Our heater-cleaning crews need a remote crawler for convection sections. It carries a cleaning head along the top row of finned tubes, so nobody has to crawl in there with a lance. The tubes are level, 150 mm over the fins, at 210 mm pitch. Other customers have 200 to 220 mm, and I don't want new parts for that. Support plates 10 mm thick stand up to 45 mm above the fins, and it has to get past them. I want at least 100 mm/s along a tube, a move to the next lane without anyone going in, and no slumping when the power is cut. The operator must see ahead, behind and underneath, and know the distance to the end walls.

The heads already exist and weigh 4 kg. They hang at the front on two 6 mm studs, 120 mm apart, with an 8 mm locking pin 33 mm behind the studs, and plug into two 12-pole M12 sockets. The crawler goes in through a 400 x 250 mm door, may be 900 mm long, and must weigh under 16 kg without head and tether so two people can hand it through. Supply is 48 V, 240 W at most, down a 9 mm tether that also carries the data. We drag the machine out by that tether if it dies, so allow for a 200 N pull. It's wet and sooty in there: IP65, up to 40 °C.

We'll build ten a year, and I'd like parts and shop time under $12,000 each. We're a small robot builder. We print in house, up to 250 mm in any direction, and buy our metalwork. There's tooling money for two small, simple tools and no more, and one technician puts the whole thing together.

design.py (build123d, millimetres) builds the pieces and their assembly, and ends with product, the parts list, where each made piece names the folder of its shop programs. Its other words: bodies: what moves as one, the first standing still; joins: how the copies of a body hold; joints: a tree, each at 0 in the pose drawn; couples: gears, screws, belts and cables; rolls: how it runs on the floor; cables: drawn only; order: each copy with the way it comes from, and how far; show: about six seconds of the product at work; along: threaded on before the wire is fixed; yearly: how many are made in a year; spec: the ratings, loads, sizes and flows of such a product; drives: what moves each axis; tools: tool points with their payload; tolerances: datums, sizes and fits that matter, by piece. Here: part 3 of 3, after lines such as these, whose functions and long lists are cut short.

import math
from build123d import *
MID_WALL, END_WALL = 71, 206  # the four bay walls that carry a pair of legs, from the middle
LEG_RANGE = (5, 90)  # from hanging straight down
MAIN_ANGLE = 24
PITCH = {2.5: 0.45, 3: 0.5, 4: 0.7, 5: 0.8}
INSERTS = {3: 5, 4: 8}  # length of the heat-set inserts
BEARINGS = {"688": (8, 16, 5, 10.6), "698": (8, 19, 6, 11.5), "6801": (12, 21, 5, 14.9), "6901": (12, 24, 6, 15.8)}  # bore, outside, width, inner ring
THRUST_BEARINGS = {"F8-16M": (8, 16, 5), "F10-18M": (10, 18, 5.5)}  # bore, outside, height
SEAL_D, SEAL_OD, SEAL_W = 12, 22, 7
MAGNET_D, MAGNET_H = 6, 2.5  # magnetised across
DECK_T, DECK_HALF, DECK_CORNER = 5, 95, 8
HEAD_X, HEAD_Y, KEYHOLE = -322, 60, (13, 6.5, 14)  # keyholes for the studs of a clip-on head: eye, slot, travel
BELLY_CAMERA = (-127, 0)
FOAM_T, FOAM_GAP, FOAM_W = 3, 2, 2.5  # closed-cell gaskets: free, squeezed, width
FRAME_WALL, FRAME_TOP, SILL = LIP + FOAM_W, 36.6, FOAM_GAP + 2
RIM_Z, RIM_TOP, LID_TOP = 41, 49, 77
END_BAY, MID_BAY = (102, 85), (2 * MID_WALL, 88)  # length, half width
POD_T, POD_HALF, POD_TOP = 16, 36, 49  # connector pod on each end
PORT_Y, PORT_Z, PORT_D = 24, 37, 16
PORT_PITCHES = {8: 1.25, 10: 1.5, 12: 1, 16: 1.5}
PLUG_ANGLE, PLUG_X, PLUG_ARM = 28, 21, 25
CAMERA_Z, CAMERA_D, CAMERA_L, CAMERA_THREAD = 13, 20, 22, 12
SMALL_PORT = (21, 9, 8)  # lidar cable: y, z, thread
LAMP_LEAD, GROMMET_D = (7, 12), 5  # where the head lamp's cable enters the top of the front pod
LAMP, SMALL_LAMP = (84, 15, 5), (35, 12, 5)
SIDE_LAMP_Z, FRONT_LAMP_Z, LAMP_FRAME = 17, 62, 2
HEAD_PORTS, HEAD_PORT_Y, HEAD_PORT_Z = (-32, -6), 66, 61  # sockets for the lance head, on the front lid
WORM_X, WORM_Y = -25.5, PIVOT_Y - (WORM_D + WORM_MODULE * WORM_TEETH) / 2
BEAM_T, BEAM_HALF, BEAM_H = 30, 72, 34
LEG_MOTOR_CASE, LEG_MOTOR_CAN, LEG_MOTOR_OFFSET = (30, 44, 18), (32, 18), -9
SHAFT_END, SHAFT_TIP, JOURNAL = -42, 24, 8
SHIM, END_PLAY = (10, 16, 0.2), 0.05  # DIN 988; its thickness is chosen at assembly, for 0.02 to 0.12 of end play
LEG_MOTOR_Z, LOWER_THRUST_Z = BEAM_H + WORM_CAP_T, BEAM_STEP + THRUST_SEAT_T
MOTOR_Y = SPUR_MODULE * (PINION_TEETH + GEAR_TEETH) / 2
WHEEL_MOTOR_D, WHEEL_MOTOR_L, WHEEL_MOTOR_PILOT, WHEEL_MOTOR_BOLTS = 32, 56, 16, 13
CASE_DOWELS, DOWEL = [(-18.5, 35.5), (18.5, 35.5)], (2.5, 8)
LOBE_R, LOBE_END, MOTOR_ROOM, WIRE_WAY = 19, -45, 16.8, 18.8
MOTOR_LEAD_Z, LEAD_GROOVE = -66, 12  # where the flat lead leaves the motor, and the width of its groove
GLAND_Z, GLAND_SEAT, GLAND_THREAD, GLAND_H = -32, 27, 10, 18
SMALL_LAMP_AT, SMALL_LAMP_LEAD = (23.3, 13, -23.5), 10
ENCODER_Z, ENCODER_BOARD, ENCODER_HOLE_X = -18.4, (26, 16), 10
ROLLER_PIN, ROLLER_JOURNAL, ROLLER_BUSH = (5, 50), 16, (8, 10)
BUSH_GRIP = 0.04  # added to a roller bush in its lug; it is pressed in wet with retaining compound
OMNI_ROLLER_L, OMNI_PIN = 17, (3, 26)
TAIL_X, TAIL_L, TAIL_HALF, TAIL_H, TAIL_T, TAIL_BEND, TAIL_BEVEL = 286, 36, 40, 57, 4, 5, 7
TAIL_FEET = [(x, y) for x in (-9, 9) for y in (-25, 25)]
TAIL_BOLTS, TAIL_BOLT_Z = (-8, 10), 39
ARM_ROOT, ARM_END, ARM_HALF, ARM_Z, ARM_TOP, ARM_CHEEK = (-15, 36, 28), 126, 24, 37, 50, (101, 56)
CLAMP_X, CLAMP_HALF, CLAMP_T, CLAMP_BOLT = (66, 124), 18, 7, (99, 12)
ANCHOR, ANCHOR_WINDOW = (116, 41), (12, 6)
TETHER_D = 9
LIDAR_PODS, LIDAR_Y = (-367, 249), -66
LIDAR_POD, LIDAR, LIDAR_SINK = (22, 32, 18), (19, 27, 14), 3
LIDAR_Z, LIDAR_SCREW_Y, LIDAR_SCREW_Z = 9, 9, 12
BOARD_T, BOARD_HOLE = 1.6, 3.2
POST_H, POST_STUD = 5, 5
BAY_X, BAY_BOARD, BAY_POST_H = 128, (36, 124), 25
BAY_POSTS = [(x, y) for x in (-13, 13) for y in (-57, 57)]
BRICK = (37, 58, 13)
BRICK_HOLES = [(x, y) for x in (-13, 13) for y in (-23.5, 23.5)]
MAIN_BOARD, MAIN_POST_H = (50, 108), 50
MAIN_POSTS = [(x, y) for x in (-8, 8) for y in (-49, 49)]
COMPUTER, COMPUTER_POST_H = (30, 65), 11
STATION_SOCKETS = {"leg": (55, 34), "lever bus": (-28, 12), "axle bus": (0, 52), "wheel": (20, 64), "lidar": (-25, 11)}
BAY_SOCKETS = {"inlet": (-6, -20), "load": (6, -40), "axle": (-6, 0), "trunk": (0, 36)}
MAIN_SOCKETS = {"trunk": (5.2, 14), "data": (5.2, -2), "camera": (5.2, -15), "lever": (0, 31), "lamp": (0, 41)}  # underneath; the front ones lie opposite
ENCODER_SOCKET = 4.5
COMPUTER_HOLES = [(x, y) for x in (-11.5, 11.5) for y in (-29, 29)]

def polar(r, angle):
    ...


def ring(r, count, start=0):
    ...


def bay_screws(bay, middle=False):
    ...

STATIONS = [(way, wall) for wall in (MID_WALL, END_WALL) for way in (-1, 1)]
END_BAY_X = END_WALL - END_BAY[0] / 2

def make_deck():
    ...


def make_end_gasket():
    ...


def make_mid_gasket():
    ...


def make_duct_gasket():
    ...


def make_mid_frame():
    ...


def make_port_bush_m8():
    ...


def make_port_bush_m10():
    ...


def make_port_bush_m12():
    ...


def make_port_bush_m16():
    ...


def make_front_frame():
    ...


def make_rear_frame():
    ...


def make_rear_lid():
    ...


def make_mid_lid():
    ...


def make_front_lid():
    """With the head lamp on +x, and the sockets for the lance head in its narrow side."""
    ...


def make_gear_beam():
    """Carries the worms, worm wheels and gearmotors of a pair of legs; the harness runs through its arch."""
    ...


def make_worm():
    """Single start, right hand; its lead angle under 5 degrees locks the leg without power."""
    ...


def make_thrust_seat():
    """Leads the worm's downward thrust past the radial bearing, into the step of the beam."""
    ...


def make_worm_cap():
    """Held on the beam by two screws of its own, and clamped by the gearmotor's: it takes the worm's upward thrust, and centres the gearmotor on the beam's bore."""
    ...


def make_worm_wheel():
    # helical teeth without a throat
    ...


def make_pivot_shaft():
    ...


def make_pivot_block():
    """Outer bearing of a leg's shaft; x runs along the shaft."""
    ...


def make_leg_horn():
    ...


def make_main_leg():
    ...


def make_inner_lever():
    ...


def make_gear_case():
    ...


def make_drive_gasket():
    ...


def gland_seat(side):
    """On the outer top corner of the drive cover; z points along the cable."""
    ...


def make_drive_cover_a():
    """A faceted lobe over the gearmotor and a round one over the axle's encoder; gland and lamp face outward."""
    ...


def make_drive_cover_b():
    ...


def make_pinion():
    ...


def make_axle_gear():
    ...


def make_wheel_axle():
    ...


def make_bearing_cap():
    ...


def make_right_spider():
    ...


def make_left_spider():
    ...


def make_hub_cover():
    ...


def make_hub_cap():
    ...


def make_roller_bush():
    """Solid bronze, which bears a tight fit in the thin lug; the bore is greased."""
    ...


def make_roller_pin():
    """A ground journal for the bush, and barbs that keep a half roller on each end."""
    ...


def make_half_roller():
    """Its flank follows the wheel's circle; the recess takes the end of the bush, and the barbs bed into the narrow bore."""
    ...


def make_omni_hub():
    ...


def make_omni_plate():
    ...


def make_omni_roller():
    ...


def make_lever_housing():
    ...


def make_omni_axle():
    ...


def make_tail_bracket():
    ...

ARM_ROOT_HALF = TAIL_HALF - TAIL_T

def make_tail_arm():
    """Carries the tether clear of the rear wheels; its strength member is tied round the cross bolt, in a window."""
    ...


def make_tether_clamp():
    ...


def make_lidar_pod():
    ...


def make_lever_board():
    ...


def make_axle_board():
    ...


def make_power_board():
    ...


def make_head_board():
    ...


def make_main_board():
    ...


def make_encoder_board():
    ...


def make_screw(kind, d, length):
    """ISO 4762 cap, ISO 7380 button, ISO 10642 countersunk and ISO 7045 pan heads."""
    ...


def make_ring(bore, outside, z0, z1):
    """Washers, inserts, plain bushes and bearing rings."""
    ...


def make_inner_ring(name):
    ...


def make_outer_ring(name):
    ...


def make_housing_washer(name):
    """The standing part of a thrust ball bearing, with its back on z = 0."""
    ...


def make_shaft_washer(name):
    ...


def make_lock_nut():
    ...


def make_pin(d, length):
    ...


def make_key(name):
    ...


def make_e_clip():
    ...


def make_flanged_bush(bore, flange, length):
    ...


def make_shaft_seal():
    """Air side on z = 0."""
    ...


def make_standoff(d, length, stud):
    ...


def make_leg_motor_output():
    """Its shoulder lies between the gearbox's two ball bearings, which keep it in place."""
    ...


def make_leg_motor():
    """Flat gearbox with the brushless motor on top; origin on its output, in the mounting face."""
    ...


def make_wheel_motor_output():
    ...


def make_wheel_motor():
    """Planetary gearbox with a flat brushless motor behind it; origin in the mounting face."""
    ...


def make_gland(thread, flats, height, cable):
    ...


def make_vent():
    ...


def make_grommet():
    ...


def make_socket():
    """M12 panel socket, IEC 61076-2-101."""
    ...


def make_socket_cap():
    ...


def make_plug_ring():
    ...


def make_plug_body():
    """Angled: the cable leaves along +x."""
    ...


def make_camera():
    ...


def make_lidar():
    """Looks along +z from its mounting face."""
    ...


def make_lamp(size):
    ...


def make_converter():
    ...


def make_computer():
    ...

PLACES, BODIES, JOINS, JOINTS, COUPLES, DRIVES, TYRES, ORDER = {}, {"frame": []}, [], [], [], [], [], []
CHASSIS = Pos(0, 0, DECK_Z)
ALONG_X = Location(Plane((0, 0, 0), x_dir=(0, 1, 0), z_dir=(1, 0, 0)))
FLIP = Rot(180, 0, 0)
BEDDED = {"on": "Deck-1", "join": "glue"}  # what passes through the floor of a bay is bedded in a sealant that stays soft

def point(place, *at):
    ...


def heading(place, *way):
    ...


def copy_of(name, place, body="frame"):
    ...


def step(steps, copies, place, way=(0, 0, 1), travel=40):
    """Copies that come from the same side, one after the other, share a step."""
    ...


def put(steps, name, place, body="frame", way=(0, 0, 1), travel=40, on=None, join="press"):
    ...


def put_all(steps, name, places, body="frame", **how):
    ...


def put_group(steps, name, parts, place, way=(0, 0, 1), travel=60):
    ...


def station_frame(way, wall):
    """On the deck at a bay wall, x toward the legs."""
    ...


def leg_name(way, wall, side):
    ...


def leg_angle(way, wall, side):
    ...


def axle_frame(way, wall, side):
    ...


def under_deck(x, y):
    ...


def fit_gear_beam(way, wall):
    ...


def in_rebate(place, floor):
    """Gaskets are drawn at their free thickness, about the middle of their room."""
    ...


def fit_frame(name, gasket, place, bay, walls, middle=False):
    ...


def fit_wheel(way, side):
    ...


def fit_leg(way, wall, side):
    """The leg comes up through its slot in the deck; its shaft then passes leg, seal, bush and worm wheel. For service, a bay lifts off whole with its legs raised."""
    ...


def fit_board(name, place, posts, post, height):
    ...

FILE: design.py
def fit_lid(name, gasket, place, bay, middle=False):
    parts = []
    lid = put(parts, name, place)
    if name == "Front lid":
        put(parts, "Lamp bar", place * Pos(bay[0] / 2, 0, FRONT_LAMP_Z) * ALONG_X, on=lid, join="glue")
        ports = [place * Location((x, -HEAD_PORT_Y, HEAD_PORT_Z), (90, 0, 0)) for x in HEAD_PORTS]
        put_all(parts, f"Port bush M{PORT_D}", ports, on=lid, join="glue")
        put_all(parts, "Socket", ports)
        put_all(parts, "Socket cap", ports)
    put(ORDER, gasket, in_rebate(place, FRAME_TOP - FOAM_GAP), travel=50)
    if len(parts) > 1:
        put_group(ORDER, name.lower(), parts, place)
    else:
        ORDER.extend(parts)
    put_all(ORDER, "Cap screw M3x12", [place * Pos(x, y, RIM_Z) for x, y in bay_screws(bay, middle)])


def plug_frame(way, side):
    return station_frame(way, END_WALL) * Pos(POD_T, side * PORT_Y, PORT_Z) * ALONG_X * Rot(0, 0, 90 - side * (90 - PLUG_ANGLE))


def lidar_frame(x):
    return CHASSIS * Pos(x, LIDAR_Y, 0) * Rot(0, 0, 180 * (x < 0))


def fit_lidar(x):
    place, parts = lidar_frame(x), []
    pod = put(parts, "Lidar pod", place)
    put_all(parts, "Insert M3", [place * Pos(0, side * LIDAR_SCREW_Y, 0) * FLIP for side in (-1, 1)], on=pod, travel=10)
    put(parts, "Lidar", place * Pos(LIDAR_POD[0] / 2 - LIDAR_SINK, 0, LIDAR_Z) * ALONG_X)
    put_all(parts, "Cap screw M2.5x20", [place * Location((LIDAR_SINK - LIDAR_POD[0] / 2, side * LIDAR_SCREW_Y, LIDAR_SCREW_Z), (0, -90, 0)) for side in (-1, 1)])
    put_group(ORDER, f"lidar {len(PLACES['Lidar'])}", parts, place)
    put_all(ORDER, "Countersunk screw M3x10", [under_deck(x, LIDAR_Y + side * LIDAR_SCREW_Y) for side in (-1, 1)])


def fit_tail():
    place, parts = CHASSIS * Pos(TAIL_X, 0, 0), []
    sideways = lambda x, y, z: place * Location((x, y, z), (-math.copysign(90, y), 0, 0))
    put(ORDER, "Tail bracket", place)
    put_all(ORDER, "Button screw M4x8", [place * Pos(x, y, TAIL_T) for x, y in TAIL_FEET], travel=60)
    arm = put(parts, "Tail arm", place)
    put_all(parts, "Insert M4", [sideways(x, side * ARM_ROOT_HALF, TAIL_BOLT_Z) for side in (-1, 1) for x in TAIL_BOLTS], on=arm, travel=12)
    put_all(parts, "Insert M4", [place * Pos(CLAMP_BOLT[0], side * CLAMP_BOLT[1], ARM_Z) * FLIP for side in (-1, 1)], on=arm, travel=12)
    put_group(ORDER, "tail arm", parts, place)
    put_all(ORDER, "Button screw M4x12", [sideways(x, side * TAIL_HALF, TAIL_BOLT_Z) for side in (-1, 1) for x in TAIL_BOLTS])
    put(ORDER, "Cap screw M4x55", sideways(ANCHOR[0], -ARM_HALF, ANCHOR[1]), travel=60)
    put(ORDER, "Lock nut M4", sideways(ANCHOR[0], ARM_HALF, ANCHOR[1]))
    put(ORDER, "Tether clamp", place * Pos(0, 0, ARM_TOP))
    put_all(ORDER, "Cap screw M4x25", [place * Pos(CLAMP_BOLT[0], side * CLAMP_BOLT[1], ARM_TOP + CLAMP_T) for side in (-1, 1)])


def end_bay_frame(way):
    return station_frame(way, END_BAY_X)


def lay_out():
    ORDER.append({"put": [copy_of("Deck", CHASSIS)]})
    for way in (-1, 1):
        fit_gear_beam(way, MID_WALL)
    fit_frame("Mid frame", "Mid gasket", CHASSIS, MID_BAY, [(-1, MID_WALL), (1, MID_WALL)], middle=True)
    for way in (-1, 1):
        for side in (-1, 1):
            fit_leg(way, MID_WALL, side)
    put(ORDER, "Converter", CHASSIS * Pos(BAY_X, 0, 0), travel=80)
    put_all(ORDER, "Countersunk screw M3x10", [under_deck(BAY_X + x, y) for x, y in BRICK_HOLES], **BEDDED)
    for way, name in ((-1, "Front frame"), (1, "Rear frame")):
        fit_gear_beam(way, END_WALL)
        fit_frame(name, "End gasket", end_bay_frame(way), END_BAY, [(way, END_WALL)])
    put(ORDER, "Camera", under_deck(*BELLY_CAMERA), **BEDDED)
    for way in (-1, 1):
        for side in (-1, 1):
            fit_leg(way, END_WALL, side)
    for way, name in ((-1, "Head board"), (1, "Power board")):
        fit_board(name, station_frame(way, BAY_X), BAY_POSTS, "Standoff M3x25", BAY_POST_H)
    parts, top = [], CHASSIS * Pos(0, 0, MAIN_POST_H + BOARD_T)
    put(parts, "Main board", CHASSIS * Pos(0, 0, MAIN_POST_H))
    for x, y in COMPUTER_HOLES:
        put(parts, "Spacer M2.5x11", top * Pos(x, y, 0))
        put(parts, "Cap screw M2.5x6", top * Pos(x, y, -BOARD_T) * FLIP)
    put(parts, "Computer", top * Pos(0, 0, COMPUTER_POST_H))
    put_all(parts, "Cap screw M2.5x6", [top * Pos(x, y, COMPUTER_POST_H + BOARD_T) for x, y in COMPUTER_HOLES])
    put_all(ORDER, "Standoff M3x50", [CHASSIS * Pos(x, y, 0) for x, y in MAIN_POSTS], travel=80, **BEDDED)
    put_group(ORDER, "main board", parts, CHASSIS)
    put_all(ORDER, "Button screw M3x5", [top * Pos(x, y, 0) for x, y in MAIN_POSTS])
    fit_lid("Mid lid", "Mid gasket", CHASSIS, MID_BAY, middle=True)
    for way, name in ((-1, "Front lid"), (1, "Rear lid")):
        fit_lid(name, "End gasket", end_bay_frame(way), END_BAY)
        for side in (-1, 1):
            plug = plug_frame(way, side)
            step(ORDER, [copy_of("Plug ring", plug), copy_of("Plug body", plug)], plug, travel=12)
    for x in LIDAR_PODS:
        fit_lidar(x)
    fit_tail()
    for way in (-1, 1):
        for side in (-1, 1):
            fit_wheel(way, side)


lay_out()


# ================================================================ harness
LANE_Z, DUCT_LANE_Z, PLUGGED = 14.5, 16, 4  # heights in the arches and in the ducts; how far from its board a lead enters its plug


def cable(d, place, *corners, body="frame", bend=3.3, finish="black rubber"):
    """Straight runs between the corners, which are rounded to that many diameters where there is room."""
    spots = [Vector(at) for at in corners]
    runs = [b - a for a, b in zip(spots, spots[1:])]
    wanted = [0, *[bend * d * math.tan(math.radians(before.get_angle(after)) / 2) for before, after in zip(runs, runs[1:])], 0]
    room = [0.98 * run.length / (wanted[k] + wanted[k + 1]) for k, run in enumerate(runs)]
    through = [(spots[0], runs[0])]
    for k, (before, after) in enumerate(zip(runs, runs[1:])):
        back = wanted[k + 1] * min(1, room[k], room[k + 1])
        through += [(spots[k + 1] - before.normalized() * back, before), (spots[k + 1] + after.normalized() * back, after)]
    return {"d": d, "finish": finish, "through": [[body, point(place, *at), heading(place, *way)] for at, way in (*through, (spots[-1], runs[-1]))]}


def on_station_board(socket, side=1):
    across, up = STATION_SOCKETS[socket]
    return Vector(WORM_X - BEAM_T / 2 - POST_H - BOARD_T - PLUGGED, -side * across, up)


def on_bay_board(socket, side=1):
    x, y = BAY_SOCKETS[socket]
    return Vector(BAY_X - END_WALL + side * x, y, BAY_POST_H + BOARD_T + PLUGGED)


def under_main_board(socket, wall=END_WALL):
    x, y = MAIN_SOCKETS[socket]
    return Vector(x - wall, y, MAIN_POST_H - PLUGGED)


def level(spot, z):
    return (spot.X, spot.Y, z)


def leg_motor_leads(way, wall):
    """Flat leads, over the edge of the board."""
    for side in (-1, 1):
        end, can, z = on_station_board("leg", -side), WORM_Y + LEG_MOTOR_OFFSET + LEG_MOTOR_CAN[0] / 2, LEG_MOTOR_Z + LEG_MOTOR_CASE[2] + 5
        yield cable(2, station_frame(way, wall), (WORM_X, side * can, z), (WORM_X, side * (can + 7), z), (-39, end.Y, 47.5), (-62, end.Y, 47.5), (-62, end.Y, end.Z), end, finish="grey plastic")


def wheel_cables(way, side):
    """From the axle board to the pod's socket, in a loop to the drive's gland, and inside its cover to motor, encoder and lamp."""
    station, leg, axle, plug = station_frame(way, END_WALL), leg_name(way, END_WALL, side), axle_frame(way, END_WALL, side), plug_frame(way, side)
    end, gland = on_station_board("wheel", -side), axle * gland_seat(side)
    yield cable(3, station, (POD_T - 6, side * PORT_Y, PORT_Z), (-9, side * 10, LANE_Z), (-57, side * 10, LANE_Z), (-57, side * 12, 45), (-71, end.Y, end.Z), end, finish="grey plastic")
    stops = (("frame", plug, (PLUG_ARM, 0, PLUG_X), (1, 0, 0)), ("frame", station, (26, side * 80, 57), (-0.5, side, -0.1)), (leg, gland, (0, 0, GLAND_H + 4), (0, 0, -1)), (leg, gland, (0, 0, WHEEL_MOTOR_D / 2 - GLAND_SEAT), (0, 0, -1)))
    yield {"d": 5, "finish": "black rubber", "through": [[body, point(place, *at), heading(place, *way)] for body, place, at, way in stops]}
    r, z, socket = (WHEEL_MOTOR_D / 2 + WIRE_WAY) / 2, GLAND_Z + 2, ENCODER_Z - BOARD_T - 1
    x, y, lead = SMALL_LAMP_AT[0], SMALL_LAMP_AT[1], SMALL_LAMP_AT[2] - SMALL_LAMP_LEAD
    along_motor = [(WHEEL_MOTOR_D / 2, -8, MOTOR_LEAD_Z), (r, -8, MOTOR_LEAD_Z + 8), *[(r + 0.2, angle, GLAND_Z - 2) for angle in (-8, 18, 36)]]
    yield cable(2, axle, *[Vector(0, MOTOR_Y, height) + polar(side * radius, side * angle) for radius, angle, height in along_motor], body=leg, finish="grey plastic")
    for k, finish in ((-1, "red plastic"), (1, "black plastic")):
        round_motor = [(side * u, MOTOR_Y + v, z + k) for u, v in (polar(r + 0.2, angle) for angle in (36, 18, 0, -20, -38))]
        yield cable(1.8, axle, *round_motor, (side * k, ENCODER_SOCKET, z + k), (side * k, ENCODER_SOCKET, socket), body=leg, finish="grey plastic")
        run = [(side * x, y, lead + 0.7 * k), (side * 9.6, y, lead + 0.7 * k), (side * 0.7 * k, -ENCODER_SOCKET, lead + 0.7 * k), (side * 0.7 * k, -ENCODER_SOCKET, socket)]
        yield cable(1.2, axle, *run, body=leg, finish=finish)


def bay_cables(way):
    """What the front and the rear bay have in common, and its half of the middle bay."""
    station, middle = station_frame(way, END_WALL), station_frame(way, 0)
    start, end = on_bay_board("trunk"), under_main_board("trunk")
    yield cable(5, station, start, level(start, 60), (start.X, 70, 60), (start.X, 70, 17.5), (start.X, 5, 17.5), (end.X, 5, DUCT_LANE_Z), end, finish="orange plastic")
    start, end = on_bay_board("axle"), on_station_board("axle bus")
    yield cable(4, station, start, level(start, end.Z), end, finish="orange plastic")
    start, end = under_main_board("lever", 0), on_station_board("lever bus") + (MID_WALL, 0, 0)
    yield cable(4, middle, start, (start.X, end.Y, end.Z), end, finish="orange plastic")
    end = under_main_board("lamp", 0)
    yield cable(3, middle, (0, MID_BAY[1] + LAMP_FRAME, SIDE_LAMP_Z), level(end, SIDE_LAMP_Z), end)
    yield cable(3, station, (POD_T - 6, 0, CAMERA_Z), (-8, -3.5, 8), (-42, -3.5, 8), (-60, -5, DUCT_LANE_Z), (under_main_board("camera").X, -5, DUCT_LANE_Z), under_main_board("camera"), finish="blue plastic")
    lidar, (y, z, _) = abs(LIDAR_PODS[way > 0]) - END_WALL, SMALL_PORT
    side, back, end = -way, lidar + LIDAR_POD[0] / 2 - LIDAR_SINK, on_station_board("lidar") + (1.6, -PLUGGED, 0)
    loop = [(back - 10, side * -LIDAR_Y, 46), (back - 30, side * 89, 46), (back - 30, side * 89, 1.6), (back - 30, side * y, 1.6), (55, side * y, 1.6), (40, side * y, z)] if way < 0 else [(back - 10, LIDAR_Y, 36), (48, -44, 36), (48, -42, z), (48, -y, z)]
    yield cable(3, station, (back, side * -LIDAR_Y, LIDAR_SCREW_Z), (back - 10, side * -LIDAR_Y, LIDAR_SCREW_Z), *loop, (6, side * y, z), (-8, side * 8, 5), (-27, 1.5, 4), (end.X, 1.5, 4), end, bend=4)


def to_inlet():
    end = on_bay_board("inlet")
    return (-9, -3.5, LANE_Z), (-57, -3.5, LANE_Z), (-59, -10, 56), level(end, 56), end


def to_data_socket():
    end = under_main_board("data")
    return (end.X, -0.5, DUCT_LANE_Z), end


def harness():
    front, rear, inner = station_frame(-1, END_WALL), station_frame(1, END_WALL), POD_T - 6
    tail = TAIL_X - END_WALL
    cables = [
        cable(TETHER_D, rear, (inner, 0, PORT_Z), (62, 0, PORT_Z), (tail + 30, 0, ARM_TOP), (tail + ARM_END + 70, 0, ARM_TOP), (tail + ARM_END + 180, 0, 80), bend=40),
        cable(4, rear, (inner, -2, PORT_Z), *to_inlet(), finish="red plastic"),
        cable(3, rear, (inner, 2.5, PORT_Z), (-9, 3, LANE_Z), (-50, 3, LANE_Z), (-66, -0.5, DUCT_LANE_Z), *to_data_socket(), finish="green plastic"),
        cable(3, front, (-BELLY_CAMERA[0] - END_WALL, 0, 6 - DECK_T), (-BELLY_CAMERA[0] - END_WALL, -0.5, DUCT_LANE_Z), *to_data_socket(), finish="blue plastic"),
        cable(3, front, (3.6, LAMP[0] / 2, FRONT_LAMP_Z), (3.6, 58, FRONT_LAMP_Z), (23, 58, 72), (18, 20, 75), (LAMP_LEAD[0], -LAMP_LEAD[1], 72), (LAMP_LEAD[0], -LAMP_LEAD[1], 33), *to_inlet(), bend=3.6),
    ]
    for side, port in zip((-1, 1), HEAD_PORTS):
        end, x = on_bay_board("load", side), port + END_BAY_X - END_WALL
        cables.append(cable(4, rear, (end.X, -BRICK[1] / 2, 7), (end.X, -70, 7), (end.X, -70, 55), level(end, 55), end, finish="red plastic"))
        cables.append(cable(3, front, (x, 6 - HEAD_PORT_Y, HEAD_PORT_Z), (x, end.Y - 3, HEAD_PORT_Z), level(end, 42), end, finish="grey plastic"))
    for way, wall in STATIONS:
        cables += leg_motor_leads(way, wall)
    for way in (-1, 1):
        cables += [*bay_cables(way), *wheel_cables(way, -1), *wheel_cables(way, 1)]
    return cables


def copies(name, piece):
    return [place * piece for place in PLACES[name]]


if __name__ == "__main__":
    assembly = Compound(children=[
        *copies("Deck", make_deck()),  # Deck
        *copies("Mid frame", make_mid_frame()),  # Mid frame
        *copies("Front frame", make_front_frame()),  # Front frame
        *copies("Rear frame", make_rear_frame()),  # Rear frame
        *copies("Mid lid", make_mid_lid()),  # Mid lid
        *copies("Front lid", make_front_lid()),  # Front lid
        *copies("Rear lid", make_rear_lid()),  # Rear lid
        *copies("Mid gasket", make_mid_gasket()),  # Mid gasket
        *copies("End gasket", make_end_gasket()),  # End gasket
        *copies("Duct gasket", make_duct_gasket()),  # Duct gasket
        *copies("Gear beam", make_gear_beam()),  # Gear beam
        *copies("Worm", make_worm()),  # Worm
        *copies("Thrust seat", make_thrust_seat()),  # Thrust seat
        *copies("Worm cap", make_worm_cap()),  # Worm cap
        *copies("Worm wheel", make_worm_wheel()),  # Worm wheel
        *copies("Pivot shaft", make_pivot_shaft()),  # Pivot shaft
        *copies("Pivot block", make_pivot_block()),  # Pivot block
        *copies("Leg horn", make_leg_horn()),  # Leg horn
        *copies("Main leg", make_main_leg()),  # Main leg
        *copies("Inner lever", make_inner_lever()),  # Inner lever
        *copies("Gear case", make_gear_case()),  # Gear case
        *copies("Drive gasket", make_drive_gasket()),  # Drive gasket
        *copies("Drive cover A", make_drive_cover_a()),  # Drive cover A
        *copies("Drive cover B", make_drive_cover_b()),  # Drive cover B
        *copies("Pinion", make_pinion()),  # Pinion
        *copies("Axle gear", make_axle_gear()),  # Axle gear
        *copies("Wheel axle", make_wheel_axle()),  # Wheel axle
        *copies("Bearing cap", make_bearing_cap()),  # Bearing cap
        *copies("Right spider", make_right_spider()),  # Right spider
        *copies("Left spider", make_left_spider()),  # Left spider
        *copies("Hub cover", make_hub_cover()),  # Hub cover
        *copies("Hub cap", make_hub_cap()),  # Hub cap
        *copies("Roller bush", make_roller_bush()),  # Roller bush
        *copies("Roller pin", make_roller_pin()),  # Roller pin
        *copies("Half roller", make_half_roller()),  # Half roller
        *copies("Omni hub", make_omni_hub()),  # Omni hub
        *copies("Omni plate", make_omni_plate()),  # Omni plate
        *copies("Omni roller", make_omni_roller()),  # Omni roller
        *copies("Omni axle", make_omni_axle()),  # Omni axle
        *copies("Lever housing", make_lever_housing()),  # Lever housing
        *copies("Tail bracket", make_tail_bracket()),  # Tail bracket
        *copies("Tail arm", make_tail_arm()),  # Tail arm
        *copies("Tether clamp", make_tether_clamp()),  # Tether clamp
        *copies("Lidar pod", make_lidar_pod()),  # Lidar pod
        *copies("Lever board", make_lever_board()),  # Lever board
        *copies("Axle board", make_axle_board()),  # Axle board
        *copies("Power board", make_power_board()),  # Power board
        *copies("Head board", make_head_board()),  # Head board
        *copies("Main board", make_main_board()),  # Main board
        *copies("Encoder board", make_encoder_board()),  # Encoder board
        *copies("Port bush M8", make_port_bush_m8()),  # Port bush M8
        *copies("Port bush M10", make_port_bush_m10()),  # Port bush M10
        *copies("Port bush M12", make_port_bush_m12()),  # Port bush M12
        *copies("Port bush M16", make_port_bush_m16()),  # Port bush M16
        *copies("Shaft seal", make_shaft_seal()),  # Shaft seal
        *copies("Grommet", make_grommet()),  # Grommet
        *copies("Socket", make_socket()),  # Socket
        *copies("Socket cap", make_socket_cap()),  # Socket cap
        *copies("Plug ring", make_plug_ring()),  # Plug ring
        *copies("Plug body", make_plug_body()),  # Plug body
        *copies("Camera", make_camera()),  # Camera
        *copies("Lidar", make_lidar()),  # Lidar
        *copies("Converter", make_converter()),  # Converter
        *copies("Computer", make_computer()),  # Computer
        *copies("Leg gearmotor", make_leg_motor()),  # Leg gearmotor
        *copies("Leg gearmotor output", make_leg_motor_output()),  # Leg gearmotor output
        *copies("Wheel gearmotor", make_wheel_motor()),  # Wheel gearmotor
        *copies("Wheel gearmotor output", make_wheel_motor_output()),  # Wheel gearmotor output
        *copies("Bearing 688 inner ring", make_inner_ring("688")),  # Bearing 688 inner ring
        *copies("Bearing 688 outer ring", make_outer_ring("688")),  # Bearing 688 outer ring
        *copies("Bearing 698 inner ring", make_inner_ring("698")),  # Bearing 698 inner ring
        *copies("Bearing 698 outer ring", make_outer_ring("698")),  # Bearing 698 outer ring
        *copies("Bearing 6801 inner ring", make_inner_ring("6801")),  # Bearing 6801 inner ring
        *copies("Bearing 6801 outer ring", make_outer_ring("6801")),  # Bearing 6801 outer ring
        *copies("Bearing 6901 inner ring", make_inner_ring("6901")),  # Bearing 6901 inner ring
        *copies("Bearing 6901 outer ring", make_outer_ring("6901")),  # Bearing 6901 outer ring
        *copies("Thrust bearing F8-16M housing washer", make_housing_washer("F8-16M")),  # Thrust bearing F8-16M housing washer
        *copies("Thrust bearing F8-16M shaft washer", make_shaft_washer("F8-16M")),  # Thrust bearing F8-16M shaft washer
        *copies("Thrust bearing F10-18M housing washer", make_housing_washer("F10-18M")),  # Thrust bearing F10-18M housing washer
        *copies("Thrust bearing F10-18M shaft washer", make_shaft_washer("F10-18M")),  # Thrust bearing F10-18M shaft washer
        *copies("Shim ring", make_ring(SHIM[0] + 0.06, SHIM[1], 0, SHIM[2])),  # Shim ring
        *copies("Bush 12x14x9", make_flanged_bush(SEAL_D, 20, 9)),  # Bush 12x14x9
        *copies("Bush 8x10x7.5", make_flanged_bush(JOURNAL, 15, 7.5)),  # Bush 8x10x7.5
        *copies("Bush 8x10x10", make_flanged_bush(JOURNAL, 15, 10)),  # Bush 8x10x10
        *copies("Omni pin", make_pin(*OMNI_PIN)),  # Omni pin
        *copies("Dowel", make_pin(*DOWEL)),  # Dowel
        *copies("E-clip", make_e_clip()),  # E-clip
        *copies("Key 4x4x8", make_key("gear")),  # Key 4x4x8
        *copies("Key 3x3x10", make_key("hub")),  # Key 3x3x10
        *copies("Encoder magnet", make_pin(MAGNET_D, MAGNET_H)),  # Encoder magnet
        *copies("Tether gland", make_gland(PORT_D, 18, 21, TETHER_D)),  # Tether gland
        *copies("Drive gland", make_gland(GLAND_THREAD, 13, GLAND_H, 5)),  # Drive gland
        *copies("Small gland", make_gland(SMALL_PORT[2], 10, 13, 3)),  # Small gland
        *copies("Breather vent", make_vent()),  # Breather vent
        *copies("Lamp bar", make_lamp(LAMP)),  # Lamp bar
        *copies("Wheel lamp", make_lamp(SMALL_LAMP)),  # Wheel lamp
        *copies("Standoff M3x5", make_standoff(3, POST_H, POST_STUD)),  # Standoff M3x5
        *copies("Standoff M3x25", make_standoff(3, BAY_POST_H, POST_STUD)),  # Standoff M3x25
        *copies("Standoff M3x50", make_standoff(3, MAIN_POST_H, POST_STUD)),  # Standoff M3x50

        *copies("Spacer M2.5x11", make_standoff(2.5, COMPUTER_POST_H, 0)),  # Spacer M2.5x11
        *copies("Insert M3", make_ring(3, 4, -INSERTS[3], 0)),  # Insert M3
        *copies("Insert M4", make_ring(4, 5, -INSERTS[4], 0)),  # Insert M4
        *copies("Lock nut M4", make_lock_nut()),  # Lock nut M4
        *copies("Washer M3", make_ring(3.2, 7, 0, 0.5)),  # Washer M3
        *copies("Large washer M4", make_ring(4.3, 12, 0, 1)),  # Large washer M4
        *copies("Washer M5", make_ring(5.3, 10, 0, 1)),  # Washer M5
        *copies("Tapping screw", make_screw("pan", 2.2, 6.5)),  # Tapping screw
        *copies("Cap screw M2.5x6", make_screw("cap", 2.5, 6)),  # Cap screw M2.5x6
        *copies("Cap screw M2.5x20", make_screw("cap", 2.5, 20)),  # Cap screw M2.5x20
        *copies("Cap screw M3x8", make_screw("cap", 3, 8)),  # Cap screw M3x8
        *copies("Cap screw M3x10", make_screw("cap", 3, 10)),  # Cap screw M3x10
        *copies("Cap screw M3x12", make_screw("cap", 3, 12)),  # Cap screw M3x12
        *copies("Cap screw M3x25", make_screw("cap", 3, 25)),  # Cap screw M3x25
        *copies("Cap screw M3x30", make_screw("cap", 3, 30)),  # Cap screw M3x30
        *copies("Cap screw M3x35", make_screw("cap", 3, 35)),  # Cap screw M3x35
        *copies("Cap screw M4x25", make_screw("cap", 4, 25)),  # Cap screw M4x25
        *copies("Cap screw M4x55", make_screw("cap", 4, 55)),  # Cap screw M4x55
        *copies("Button screw M3x5", make_screw("button", 3, 5)),  # Button screw M3x5
        *copies("Button screw M3x6", make_screw("button", 3, 6)),  # Button screw M3x6
        *copies("Button screw M4x8", make_screw("button", 4, 8)),  # Button screw M4x8
        *copies("Button screw M4x12", make_screw("button", 4, 12)),  # Button screw M4x12
        *copies("Button screw M4x16", make_screw("button", 4, 16)),  # Button screw M4x16
        *copies("Button screw M4x20", make_screw("button", 4, 20)),  # Button screw M4x20
        *copies("Button screw M5x8", make_screw("button", 5, 8)),  # Button screw M5x8
        *copies("Countersunk screw M3x10", make_screw("sunk", 3, 10)),  # Countersunk screw M3x10
        *copies("Countersunk screw M3x12", make_screw("sunk", 3, 12)),  # Countersunk screw M3x12
        *copies("Countersunk screw M4x12", make_screw("sunk", 4, 12)),  # Countersunk screw M4x12
        *copies("Pan screw M3x12", make_screw("pan", 3, 12)),  # Pan screw M3x12
    ])


def made(name, material, finish, **more):
    return name, {"folder": name.lower().replace(" ", "_"), "material": material, "finish": finish, **more}


def bought(name, what, finish=None, **more):
    return name, {"bought": what, **({"finish": finish} if finish else {}), **more}


def thread(male, d, start, end, pitch=None):
    return {"male": male, "d": d, "pitch": pitch or PITCH[d], "from": list(start), "to": list(end)}


def stud(d):
    return thread(True, d, (0, 0, 0), (0, 0, -6), PORT_PITCHES[d])


def standoff(length, grams, depth):
    return bought(f"Standoff M3x{length}", f"male-female hexagon standoff M3 x {length} + {POST_STUD}, 5.5 across flats, brass", "brass", material="brass", grams=grams, threads=[thread(True, 3, (0, 0, -0.75), (0, 0, -POST_STUD)), thread(False, 3, (0, 0, length), (0, 0, length - depth))])


ALLOY, STRONG_ALLOY, STAINLESS = "aluminium 6061-T6", "aluminium 7075-T6", "stainless steel 303"
DARK_PAINT, BAY_BLUE, LID_BLUE, GRAPHITE, HOUSING_GREY = "#34363b paint", "#4f5470 plastic", "#565a72 plastic", "#45474d plastic", "#55565e plastic"
LEG_MOTOR = "brushless flat gear motor 24 V 15 W, 64 to 1, 1.4 N m, 75 rpm, Hall sensors, output in two ball bearings for 400 N across the shaft"
WHEEL_MOTOR = "brushless planetary gear motor 32 mm, 24 V 15 W, 100 to 1, 2.1 N m, 48 rpm, Hall sensors"
PLUG = "circular cable plug M12 A, 12 pins, angled, moulded, 30 V, 1.5 A"
LEGS = [drive["joint"] for drive in DRIVES if not drive["joint"].endswith("wheel")]
POSE = {leg_name(way, wall, side): leg_angle(way, wall, side) for way, wall in STATIONS for side in (-1, 1)}


def legs_at(angle, *words):
    return {leg: angle - POSE[leg] for leg in LEGS if all(word in leg for word in words)}


product = {
    "name": "Tube-bank cleaning crawler",
    "yearly": 10,
    "pieces": dict([
        made("Deck", ALLOY, DARK_PAINT),
        made("Mid frame", "ASA", BAY_BLUE),
        made("Front frame", "ASA", BAY_BLUE),
        made("Rear frame", "ASA", BAY_BLUE),
        made("Mid lid", "ASA", LID_BLUE),
        made("Front lid", "ASA", LID_BLUE),
        made("Rear lid", "ASA", LID_BLUE),
        *[made(f"{name} gasket", "foam", "black rubber") for name in ("Mid", "End", "Duct")],  # closed-cell EPDM
        made("Gear beam", ALLOY, "aluminium"),
        made("Worm", "alloy steel 42CrMo4", "steel"),
        made("Worm wheel", "phosphor bronze", "bronze"),
        made("Pivot shaft", STAINLESS, "stainless steel"),
        made("Pivot block", "ASA", HOUSING_GREY),
        made("Leg horn", STRONG_ALLOY, DARK_PAINT),
        made("Main leg", ALLOY, DARK_PAINT),
        made("Inner lever", ALLOY, DARK_PAINT),
        made("Gear case", ALLOY, "#55565e paint"),
        made("Drive gasket", "silicone", "black rubber"),
        made("Drive cover A", "ASA", HOUSING_GREY),
        made("Drive cover B", "ASA", HOUSING_GREY),
        made("Pinion", "steel C45", "steel"),
        made("Axle gear", "steel C45", "steel"),
        made("Wheel axle", STAINLESS, "stainless steel"),
        made("Bearing cap", ALLOY, DARK_PAINT),
        made("Right spider", STRONG_ALLOY, DARK_PAINT),
        made("Left spider", STRONG_ALLOY, DARK_PAINT),
        made("Hub cover", "ASA", GRAPHITE),
        made("Hub cap", ALLOY, "#45474d paint"),
        made("Roller pin", "stainless steel 420", "stainless steel"),
        made("Half roller", "TPU", "#bfc4c6 plastic"),
        made("Omni hub", ALLOY, "aluminium"),
        made("Omni plate", ALLOY, "aluminium"),
        made("Omni roller", "TPU", "#505259 plastic"),
        made("Omni axle", STAINLESS, "stainless steel"),
        made("Lever housing", ALLOY, "#45474d paint"),
        made("Tail bracket", "aluminium 5052-H32", "#6a6c74 paint"),
        made("Tail arm", "ASA", HOUSING_GREY),
        made("Tether clamp", "ASA", GRAPHITE),
        made("Lidar pod", "ASA", HOUSING_GREY),
        *[made(f"Port bush M{d}", "brass C360", "brass") for d in PORT_PITCHES],
        *[made(f"{name} board", "FR4", "green plastic") for name in ("Lever", "Axle", "Power", "Head", "Main", "Encoder")],
        made("Thrust seat", "alloy steel 42CrMo4", "steel"),  # as sold, about 30 HRC
        made("Worm cap", STRONG_ALLOY, "aluminium"),
        made("Roller bush", "phosphor bronze", "bronze"),
        bought("Leg gearmotor", LEG_MOTOR, "black paint", material="steel", grams=150),
        bought("Leg gearmotor output", LEG_MOTOR, "steel", material="steel", grams=10),
        bought("Wheel gearmotor", WHEEL_MOTOR, "steel", material="steel", grams=230, threads=[thread(False, 3, (x, y, 0), (x, y, -6)) for x, y in ring(WHEEL_MOTOR_BOLTS, 4, 45)]),
        bought("Wheel gearmotor output", WHEEL_MOTOR, "steel", material="steel", grams=8),
        *[bought(f"Bearing {size} {part} ring", f"BEARING {size}") for size in BEARINGS for part in ("inner", "outer")],
        *[bought(f"Thrust bearing {size} {part} washer", f"thrust ball bearing {size}, {bore} x {outside} x {height}", "ground steel", material="bearing steel 100Cr6", grams=grams)
          for size, (bore, outside, height) in THRUST_BEARINGS.items() for part, grams in (("housing", 1.8), ("shaft", 3))],
        bought("Shim ring", "shim ring 10 x 16 x 0.2, steel, DIN 988", "steel", material="steel strip, cold rolled", grams=0.19),
        *[bought(f"Bush {size}", f"flanged plain bush {size.replace('x', ' x ')}, flange {flange}, plastic", "dark grey plastic", material="filled pa6 with solid lubricant", grams=0.6) for size, flange in (("12x14x9", 20), ("8x10x7.5", 15), ("8x10x10", 15))],
        bought("Omni pin", "ISO2338 3x26", "stainless steel"),
        bought("Dowel", "ISO2338 2.5x8", "stainless steel"),
        bought("Shaft seal", "rotary shaft seal 12 x 22 x 7, type A, nbr", "black rubber", material="rubber", grams=4.1),
        bought("E-clip", "DIN6799 10", "stainless steel"),
        bought("Key 4x4x8", "parallel key DIN6885 A 4 x 4 x 8, steel C45", "bright steel", material="steel C45", grams=0.9),
        bought("Key 3x3x10", "parallel key DIN6885 A 3 x 3 x 10, stainless", "bright steel", material="stainless steel 316", grams=0.7),
        bought("Encoder magnet", "MAGNET 6x2.5"),
        *[bought(f"{kind} screw M{size}", f"{standard} M{size}", "stainless steel") for kind, standard, sizes in (  # A2, each with a locking patch
            ("Cap", "ISO4762", ("2.5x6", "2.5x20", "3x8", "3x10", "3x12", "3x25", "3x30", "3x35", "4x25", "4x55")),
            ("Button", "ISO7380", ("3x5", "3x6", "4x8", "4x12", "4x16", "4x20", "5x8")),
            ("Countersunk", "ISO10642", ("3x10", "3x12", "4x12")),
            ("Pan", "ISO7045", ("3x12",)),
        ) for size in sizes],
        bought("Tapping screw", "TAPPING 2.2x6.5"),
        bought("Lock nut M4", "ISO10511 M4", "stainless steel"),
        *[bought(f"Washer M{d}", f"ISO7089 M{d}", "stainless steel") for d in (3, 5)],
        bought("Large washer M4", "large washer ISO7093 4.3 x 12 x 1", "stainless steel", material="stainless steel 304", grams=0.8),
        *[bought(f"Insert M{d}", f"INSERT M{d}x{length}") for d, length in INSERTS.items()],
        standoff(POST_H, 1.23, 3.5), standoff(BAY_POST_H, 5.6, 6), standoff(MAIN_POST_H, 11.13, 6),
        bought("Spacer M2.5x11", "hexagon standoff M2.5 x 11, 5 across flats, brass", "brass", material="brass", grams=1.6, threads=[thread(False, 2.5, (0, 0, 0), (0, 0, COMPUTER_POST_H))]),
        bought("Tether gland", "brass cable gland M16 x 1.5, cable 5 to 9 mm, IP68", "nickel", material="brass", grams=26, threads=[stud(PORT_D)]),
        bought("Drive gland", "cable gland M10 x 1.5, cable 4 to 6 mm, IP68", "#3a3a3e paint", material="brass", grams=10, threads=[stud(GLAND_THREAD)]),
        bought("Small gland", "cable gland M8 x 1.25, cable 2 to 4 mm, IP68", "#3a3a3e paint", material="brass", grams=5, threads=[stud(SMALL_PORT[2])]),
        bought("Grommet", "sealing rubber grommet, hole 5, cable 3 mm, EPDM", "black rubber", material="rubber", grams=0.1),
        bought("Breather vent", "pressure vent M16 x 1.5, IP68", "black plastic", material="PA6", grams=4, threads=[stud(PORT_D)]),
        bought("Socket", "circular connector M12 A, 12 pins, panel, front mount, wired, 30 V, 1.5 A", "nickel", material="brass", grams=7, threads=[stud(PORT_D), thread(False, 12, (0, 0, 2), (0, 0, -4.5), 1)]),
        bought("Socket cap", "M12 screw cap, IP67", "black plastic", material="PA6", grams=2, threads=[thread(True, 12, (0, 0, 2), (0, 0, -4), 1)]),
        bought("Plug ring", PLUG, "nickel", material="brass", grams=9, threads=[thread(True, 12, (0, 0, 2), (0, 0, -4), 1)]),
        bought("Plug body", PLUG, "#2c2d31 plastic", material="PA6", grams=9),
        bought("Camera", "sealed HD camera 20 mm, 5 V 1 W, IP68, M12 x 1 stud", "black paint", material="aluminium", grams=22, threads=[stud(CAMERA_THREAD)]),
        bought("Lidar", "time-of-flight lidar 12 m, 5 V 0.7 W, IP65", "#2c2d31 plastic", material="ABS", grams=11, threads=[thread(False, 2.5, (side * LIDAR_SCREW_Y, LIDAR_SCREW_Z - LIDAR_Z, 0), (side * LIDAR_SCREW_Y, LIDAR_SCREW_Z - LIDAR_Z, 6)) for side in (-1, 1)]),
        bought("Lamp bar", "potted LED bar 24 V 2 W, IP67, with two-core cable", "white plastic", material="PC", grams=10),
        bought("Wheel lamp", "potted LED module 5 V 0.5 W, IP67", "white plastic", material="PC", grams=4),
        bought("Converter", "DC/DC converter 48 V to 24 V, 300 W, potted, with baseplate and flying leads", "black paint", material="aluminium", grams=85, threads=[thread(False, 3, (x, y, 0), (x, y, 7)) for x, y in BRICK_HOLES]),
        bought("Computer", "single-board computer 65 x 30 with Ethernet and three USB ports on its header, 5 V 4 W", "green plastic", material="FR4", grams=24),
    ]),
    "tolerances": {"Roller bush": {"features": [{"at": [(ROLLER_BUSH[0] + BUSH_GRIP) / 2, 0, 0], "size": "js6"}]}},
    "bodies": BODIES,
    "joins": JOINS,  # the inserts are knurled and melted in, and the half rollers go over barbs
    "joints": JOINTS,
    "couples": COUPLES,  # all gears are greased
    "drives": DRIVES,  # after the gearing: legs 24 to 1 at 45 %, wheels 2 to 1 at 95 %
    "rolls": {"along": [0, 1, 0], "wheels": TYRES},  # from lane to lane; it travels along the tubes by turning the left- and right-hand wheels against each other
    "tools": [{"on": "Deck-1", "at": point(CHASSIS, HEAD_X, 0, 0), "payload_kg": 4}],
    # Rails
    #   48 V, 5 A: from the control case through the tether to the power board (8 A fuse), and on to the converter.
    #   24 V, 9 A: from the converter back to the power board. Its logic branch (1.5 A, 3 A fuse) is always on and feeds the lamp bars and each board's 5 V and 3.3 V regulators.
    #   24 V motor rail, 7.5 A fuse: the same, through two stop relays in series; the computer shares it out, eight motors at their rating or four at their limit.
    #   The stop button on the control case opens the relays' coil loop in the tether, and so cuts every drive.
    #   Both 24 V rails and CAN run in the orange bus cables: power board to rear axle board and main board; main board to both lever boards and head board; head board to front axle board.
    # Plugs
    #   48 V: Mini-Fit Jr., 6 ways from the tether and 2 to the converter. 24 V: Micro-Fit, 4 ways from the converter and 6, all pinned alike, on the bus.
    #   Ethernet: JST XH. Cameras, lidars, motors and lamp bars: JST PH; those with the same number of ways have their supply on the same pins.
    # Loads
    #   8 leg and lever motors, 0.9 A, limited to 1.5 A: one DRV8313 each (2.5 A) on the lever or axle board behind their beam, by a flat lead with the Hall signals. The worms hold them; there is no brake.
    #   4 wheel motors, 0.9 A, limited to 1.5 A: one DRV8313 each on the axle boards, by the pod's M12 socket, the 12-core loop to the drive's gland, and a flat lead in the cover's groove.
    #   8 pivot encoders: chips on the back of the lever and axle boards. 4 wheel encoders and 4 wheel lamps (5 V): on the encoder boards, by four cores of the same loop.
    #   2 lidars: serial ports of the axle boards. 3 cameras: USB, by the blue cables to the main board and its computer. Ethernet: the green cable from the tether.
    #   2 side lamps: switched on the main board. Head lamp: switched on the head board, which also has a DRV8313 for each of the two head sockets.
    "cables": harness(),
    "order": ORDER,
    # The levers come down on the flanks of the tube under the body, each end steps over a support plate, and the robot moves on by one tube pitch.
    "show": [
        {"move": legs_at(10, "lever"), "light": True, "seconds": 1},
        {"move": legs_at(LEG_RANGE[1], "front", "leg"), "seconds": 1},
        {"move": {**legs_at(MAIN_ANGLE, "front", "leg"), **legs_at(LEG_RANGE[1], "lever")}, "seconds": 1},
        {"move": {**legs_at(LEG_RANGE[1], "rear", "leg"), **legs_at(10, "lever")}, "seconds": 1},
        {"move": {**legs_at(MAIN_ANGLE, "rear", "leg"), **legs_at(MAIN_ANGLE, "lever")}, "seconds": 1},
        {"move": {"roll": 210}, "seconds": 1.5},
    ],
    "spec": {
        "grams": 14000,
        "volts": 48,
        "watts": 240,
        "ip": 65,
        "loads": [{"on": "Tail arm-1", "newtons": 200, "way": [1, 0, 0]}],
    },
}
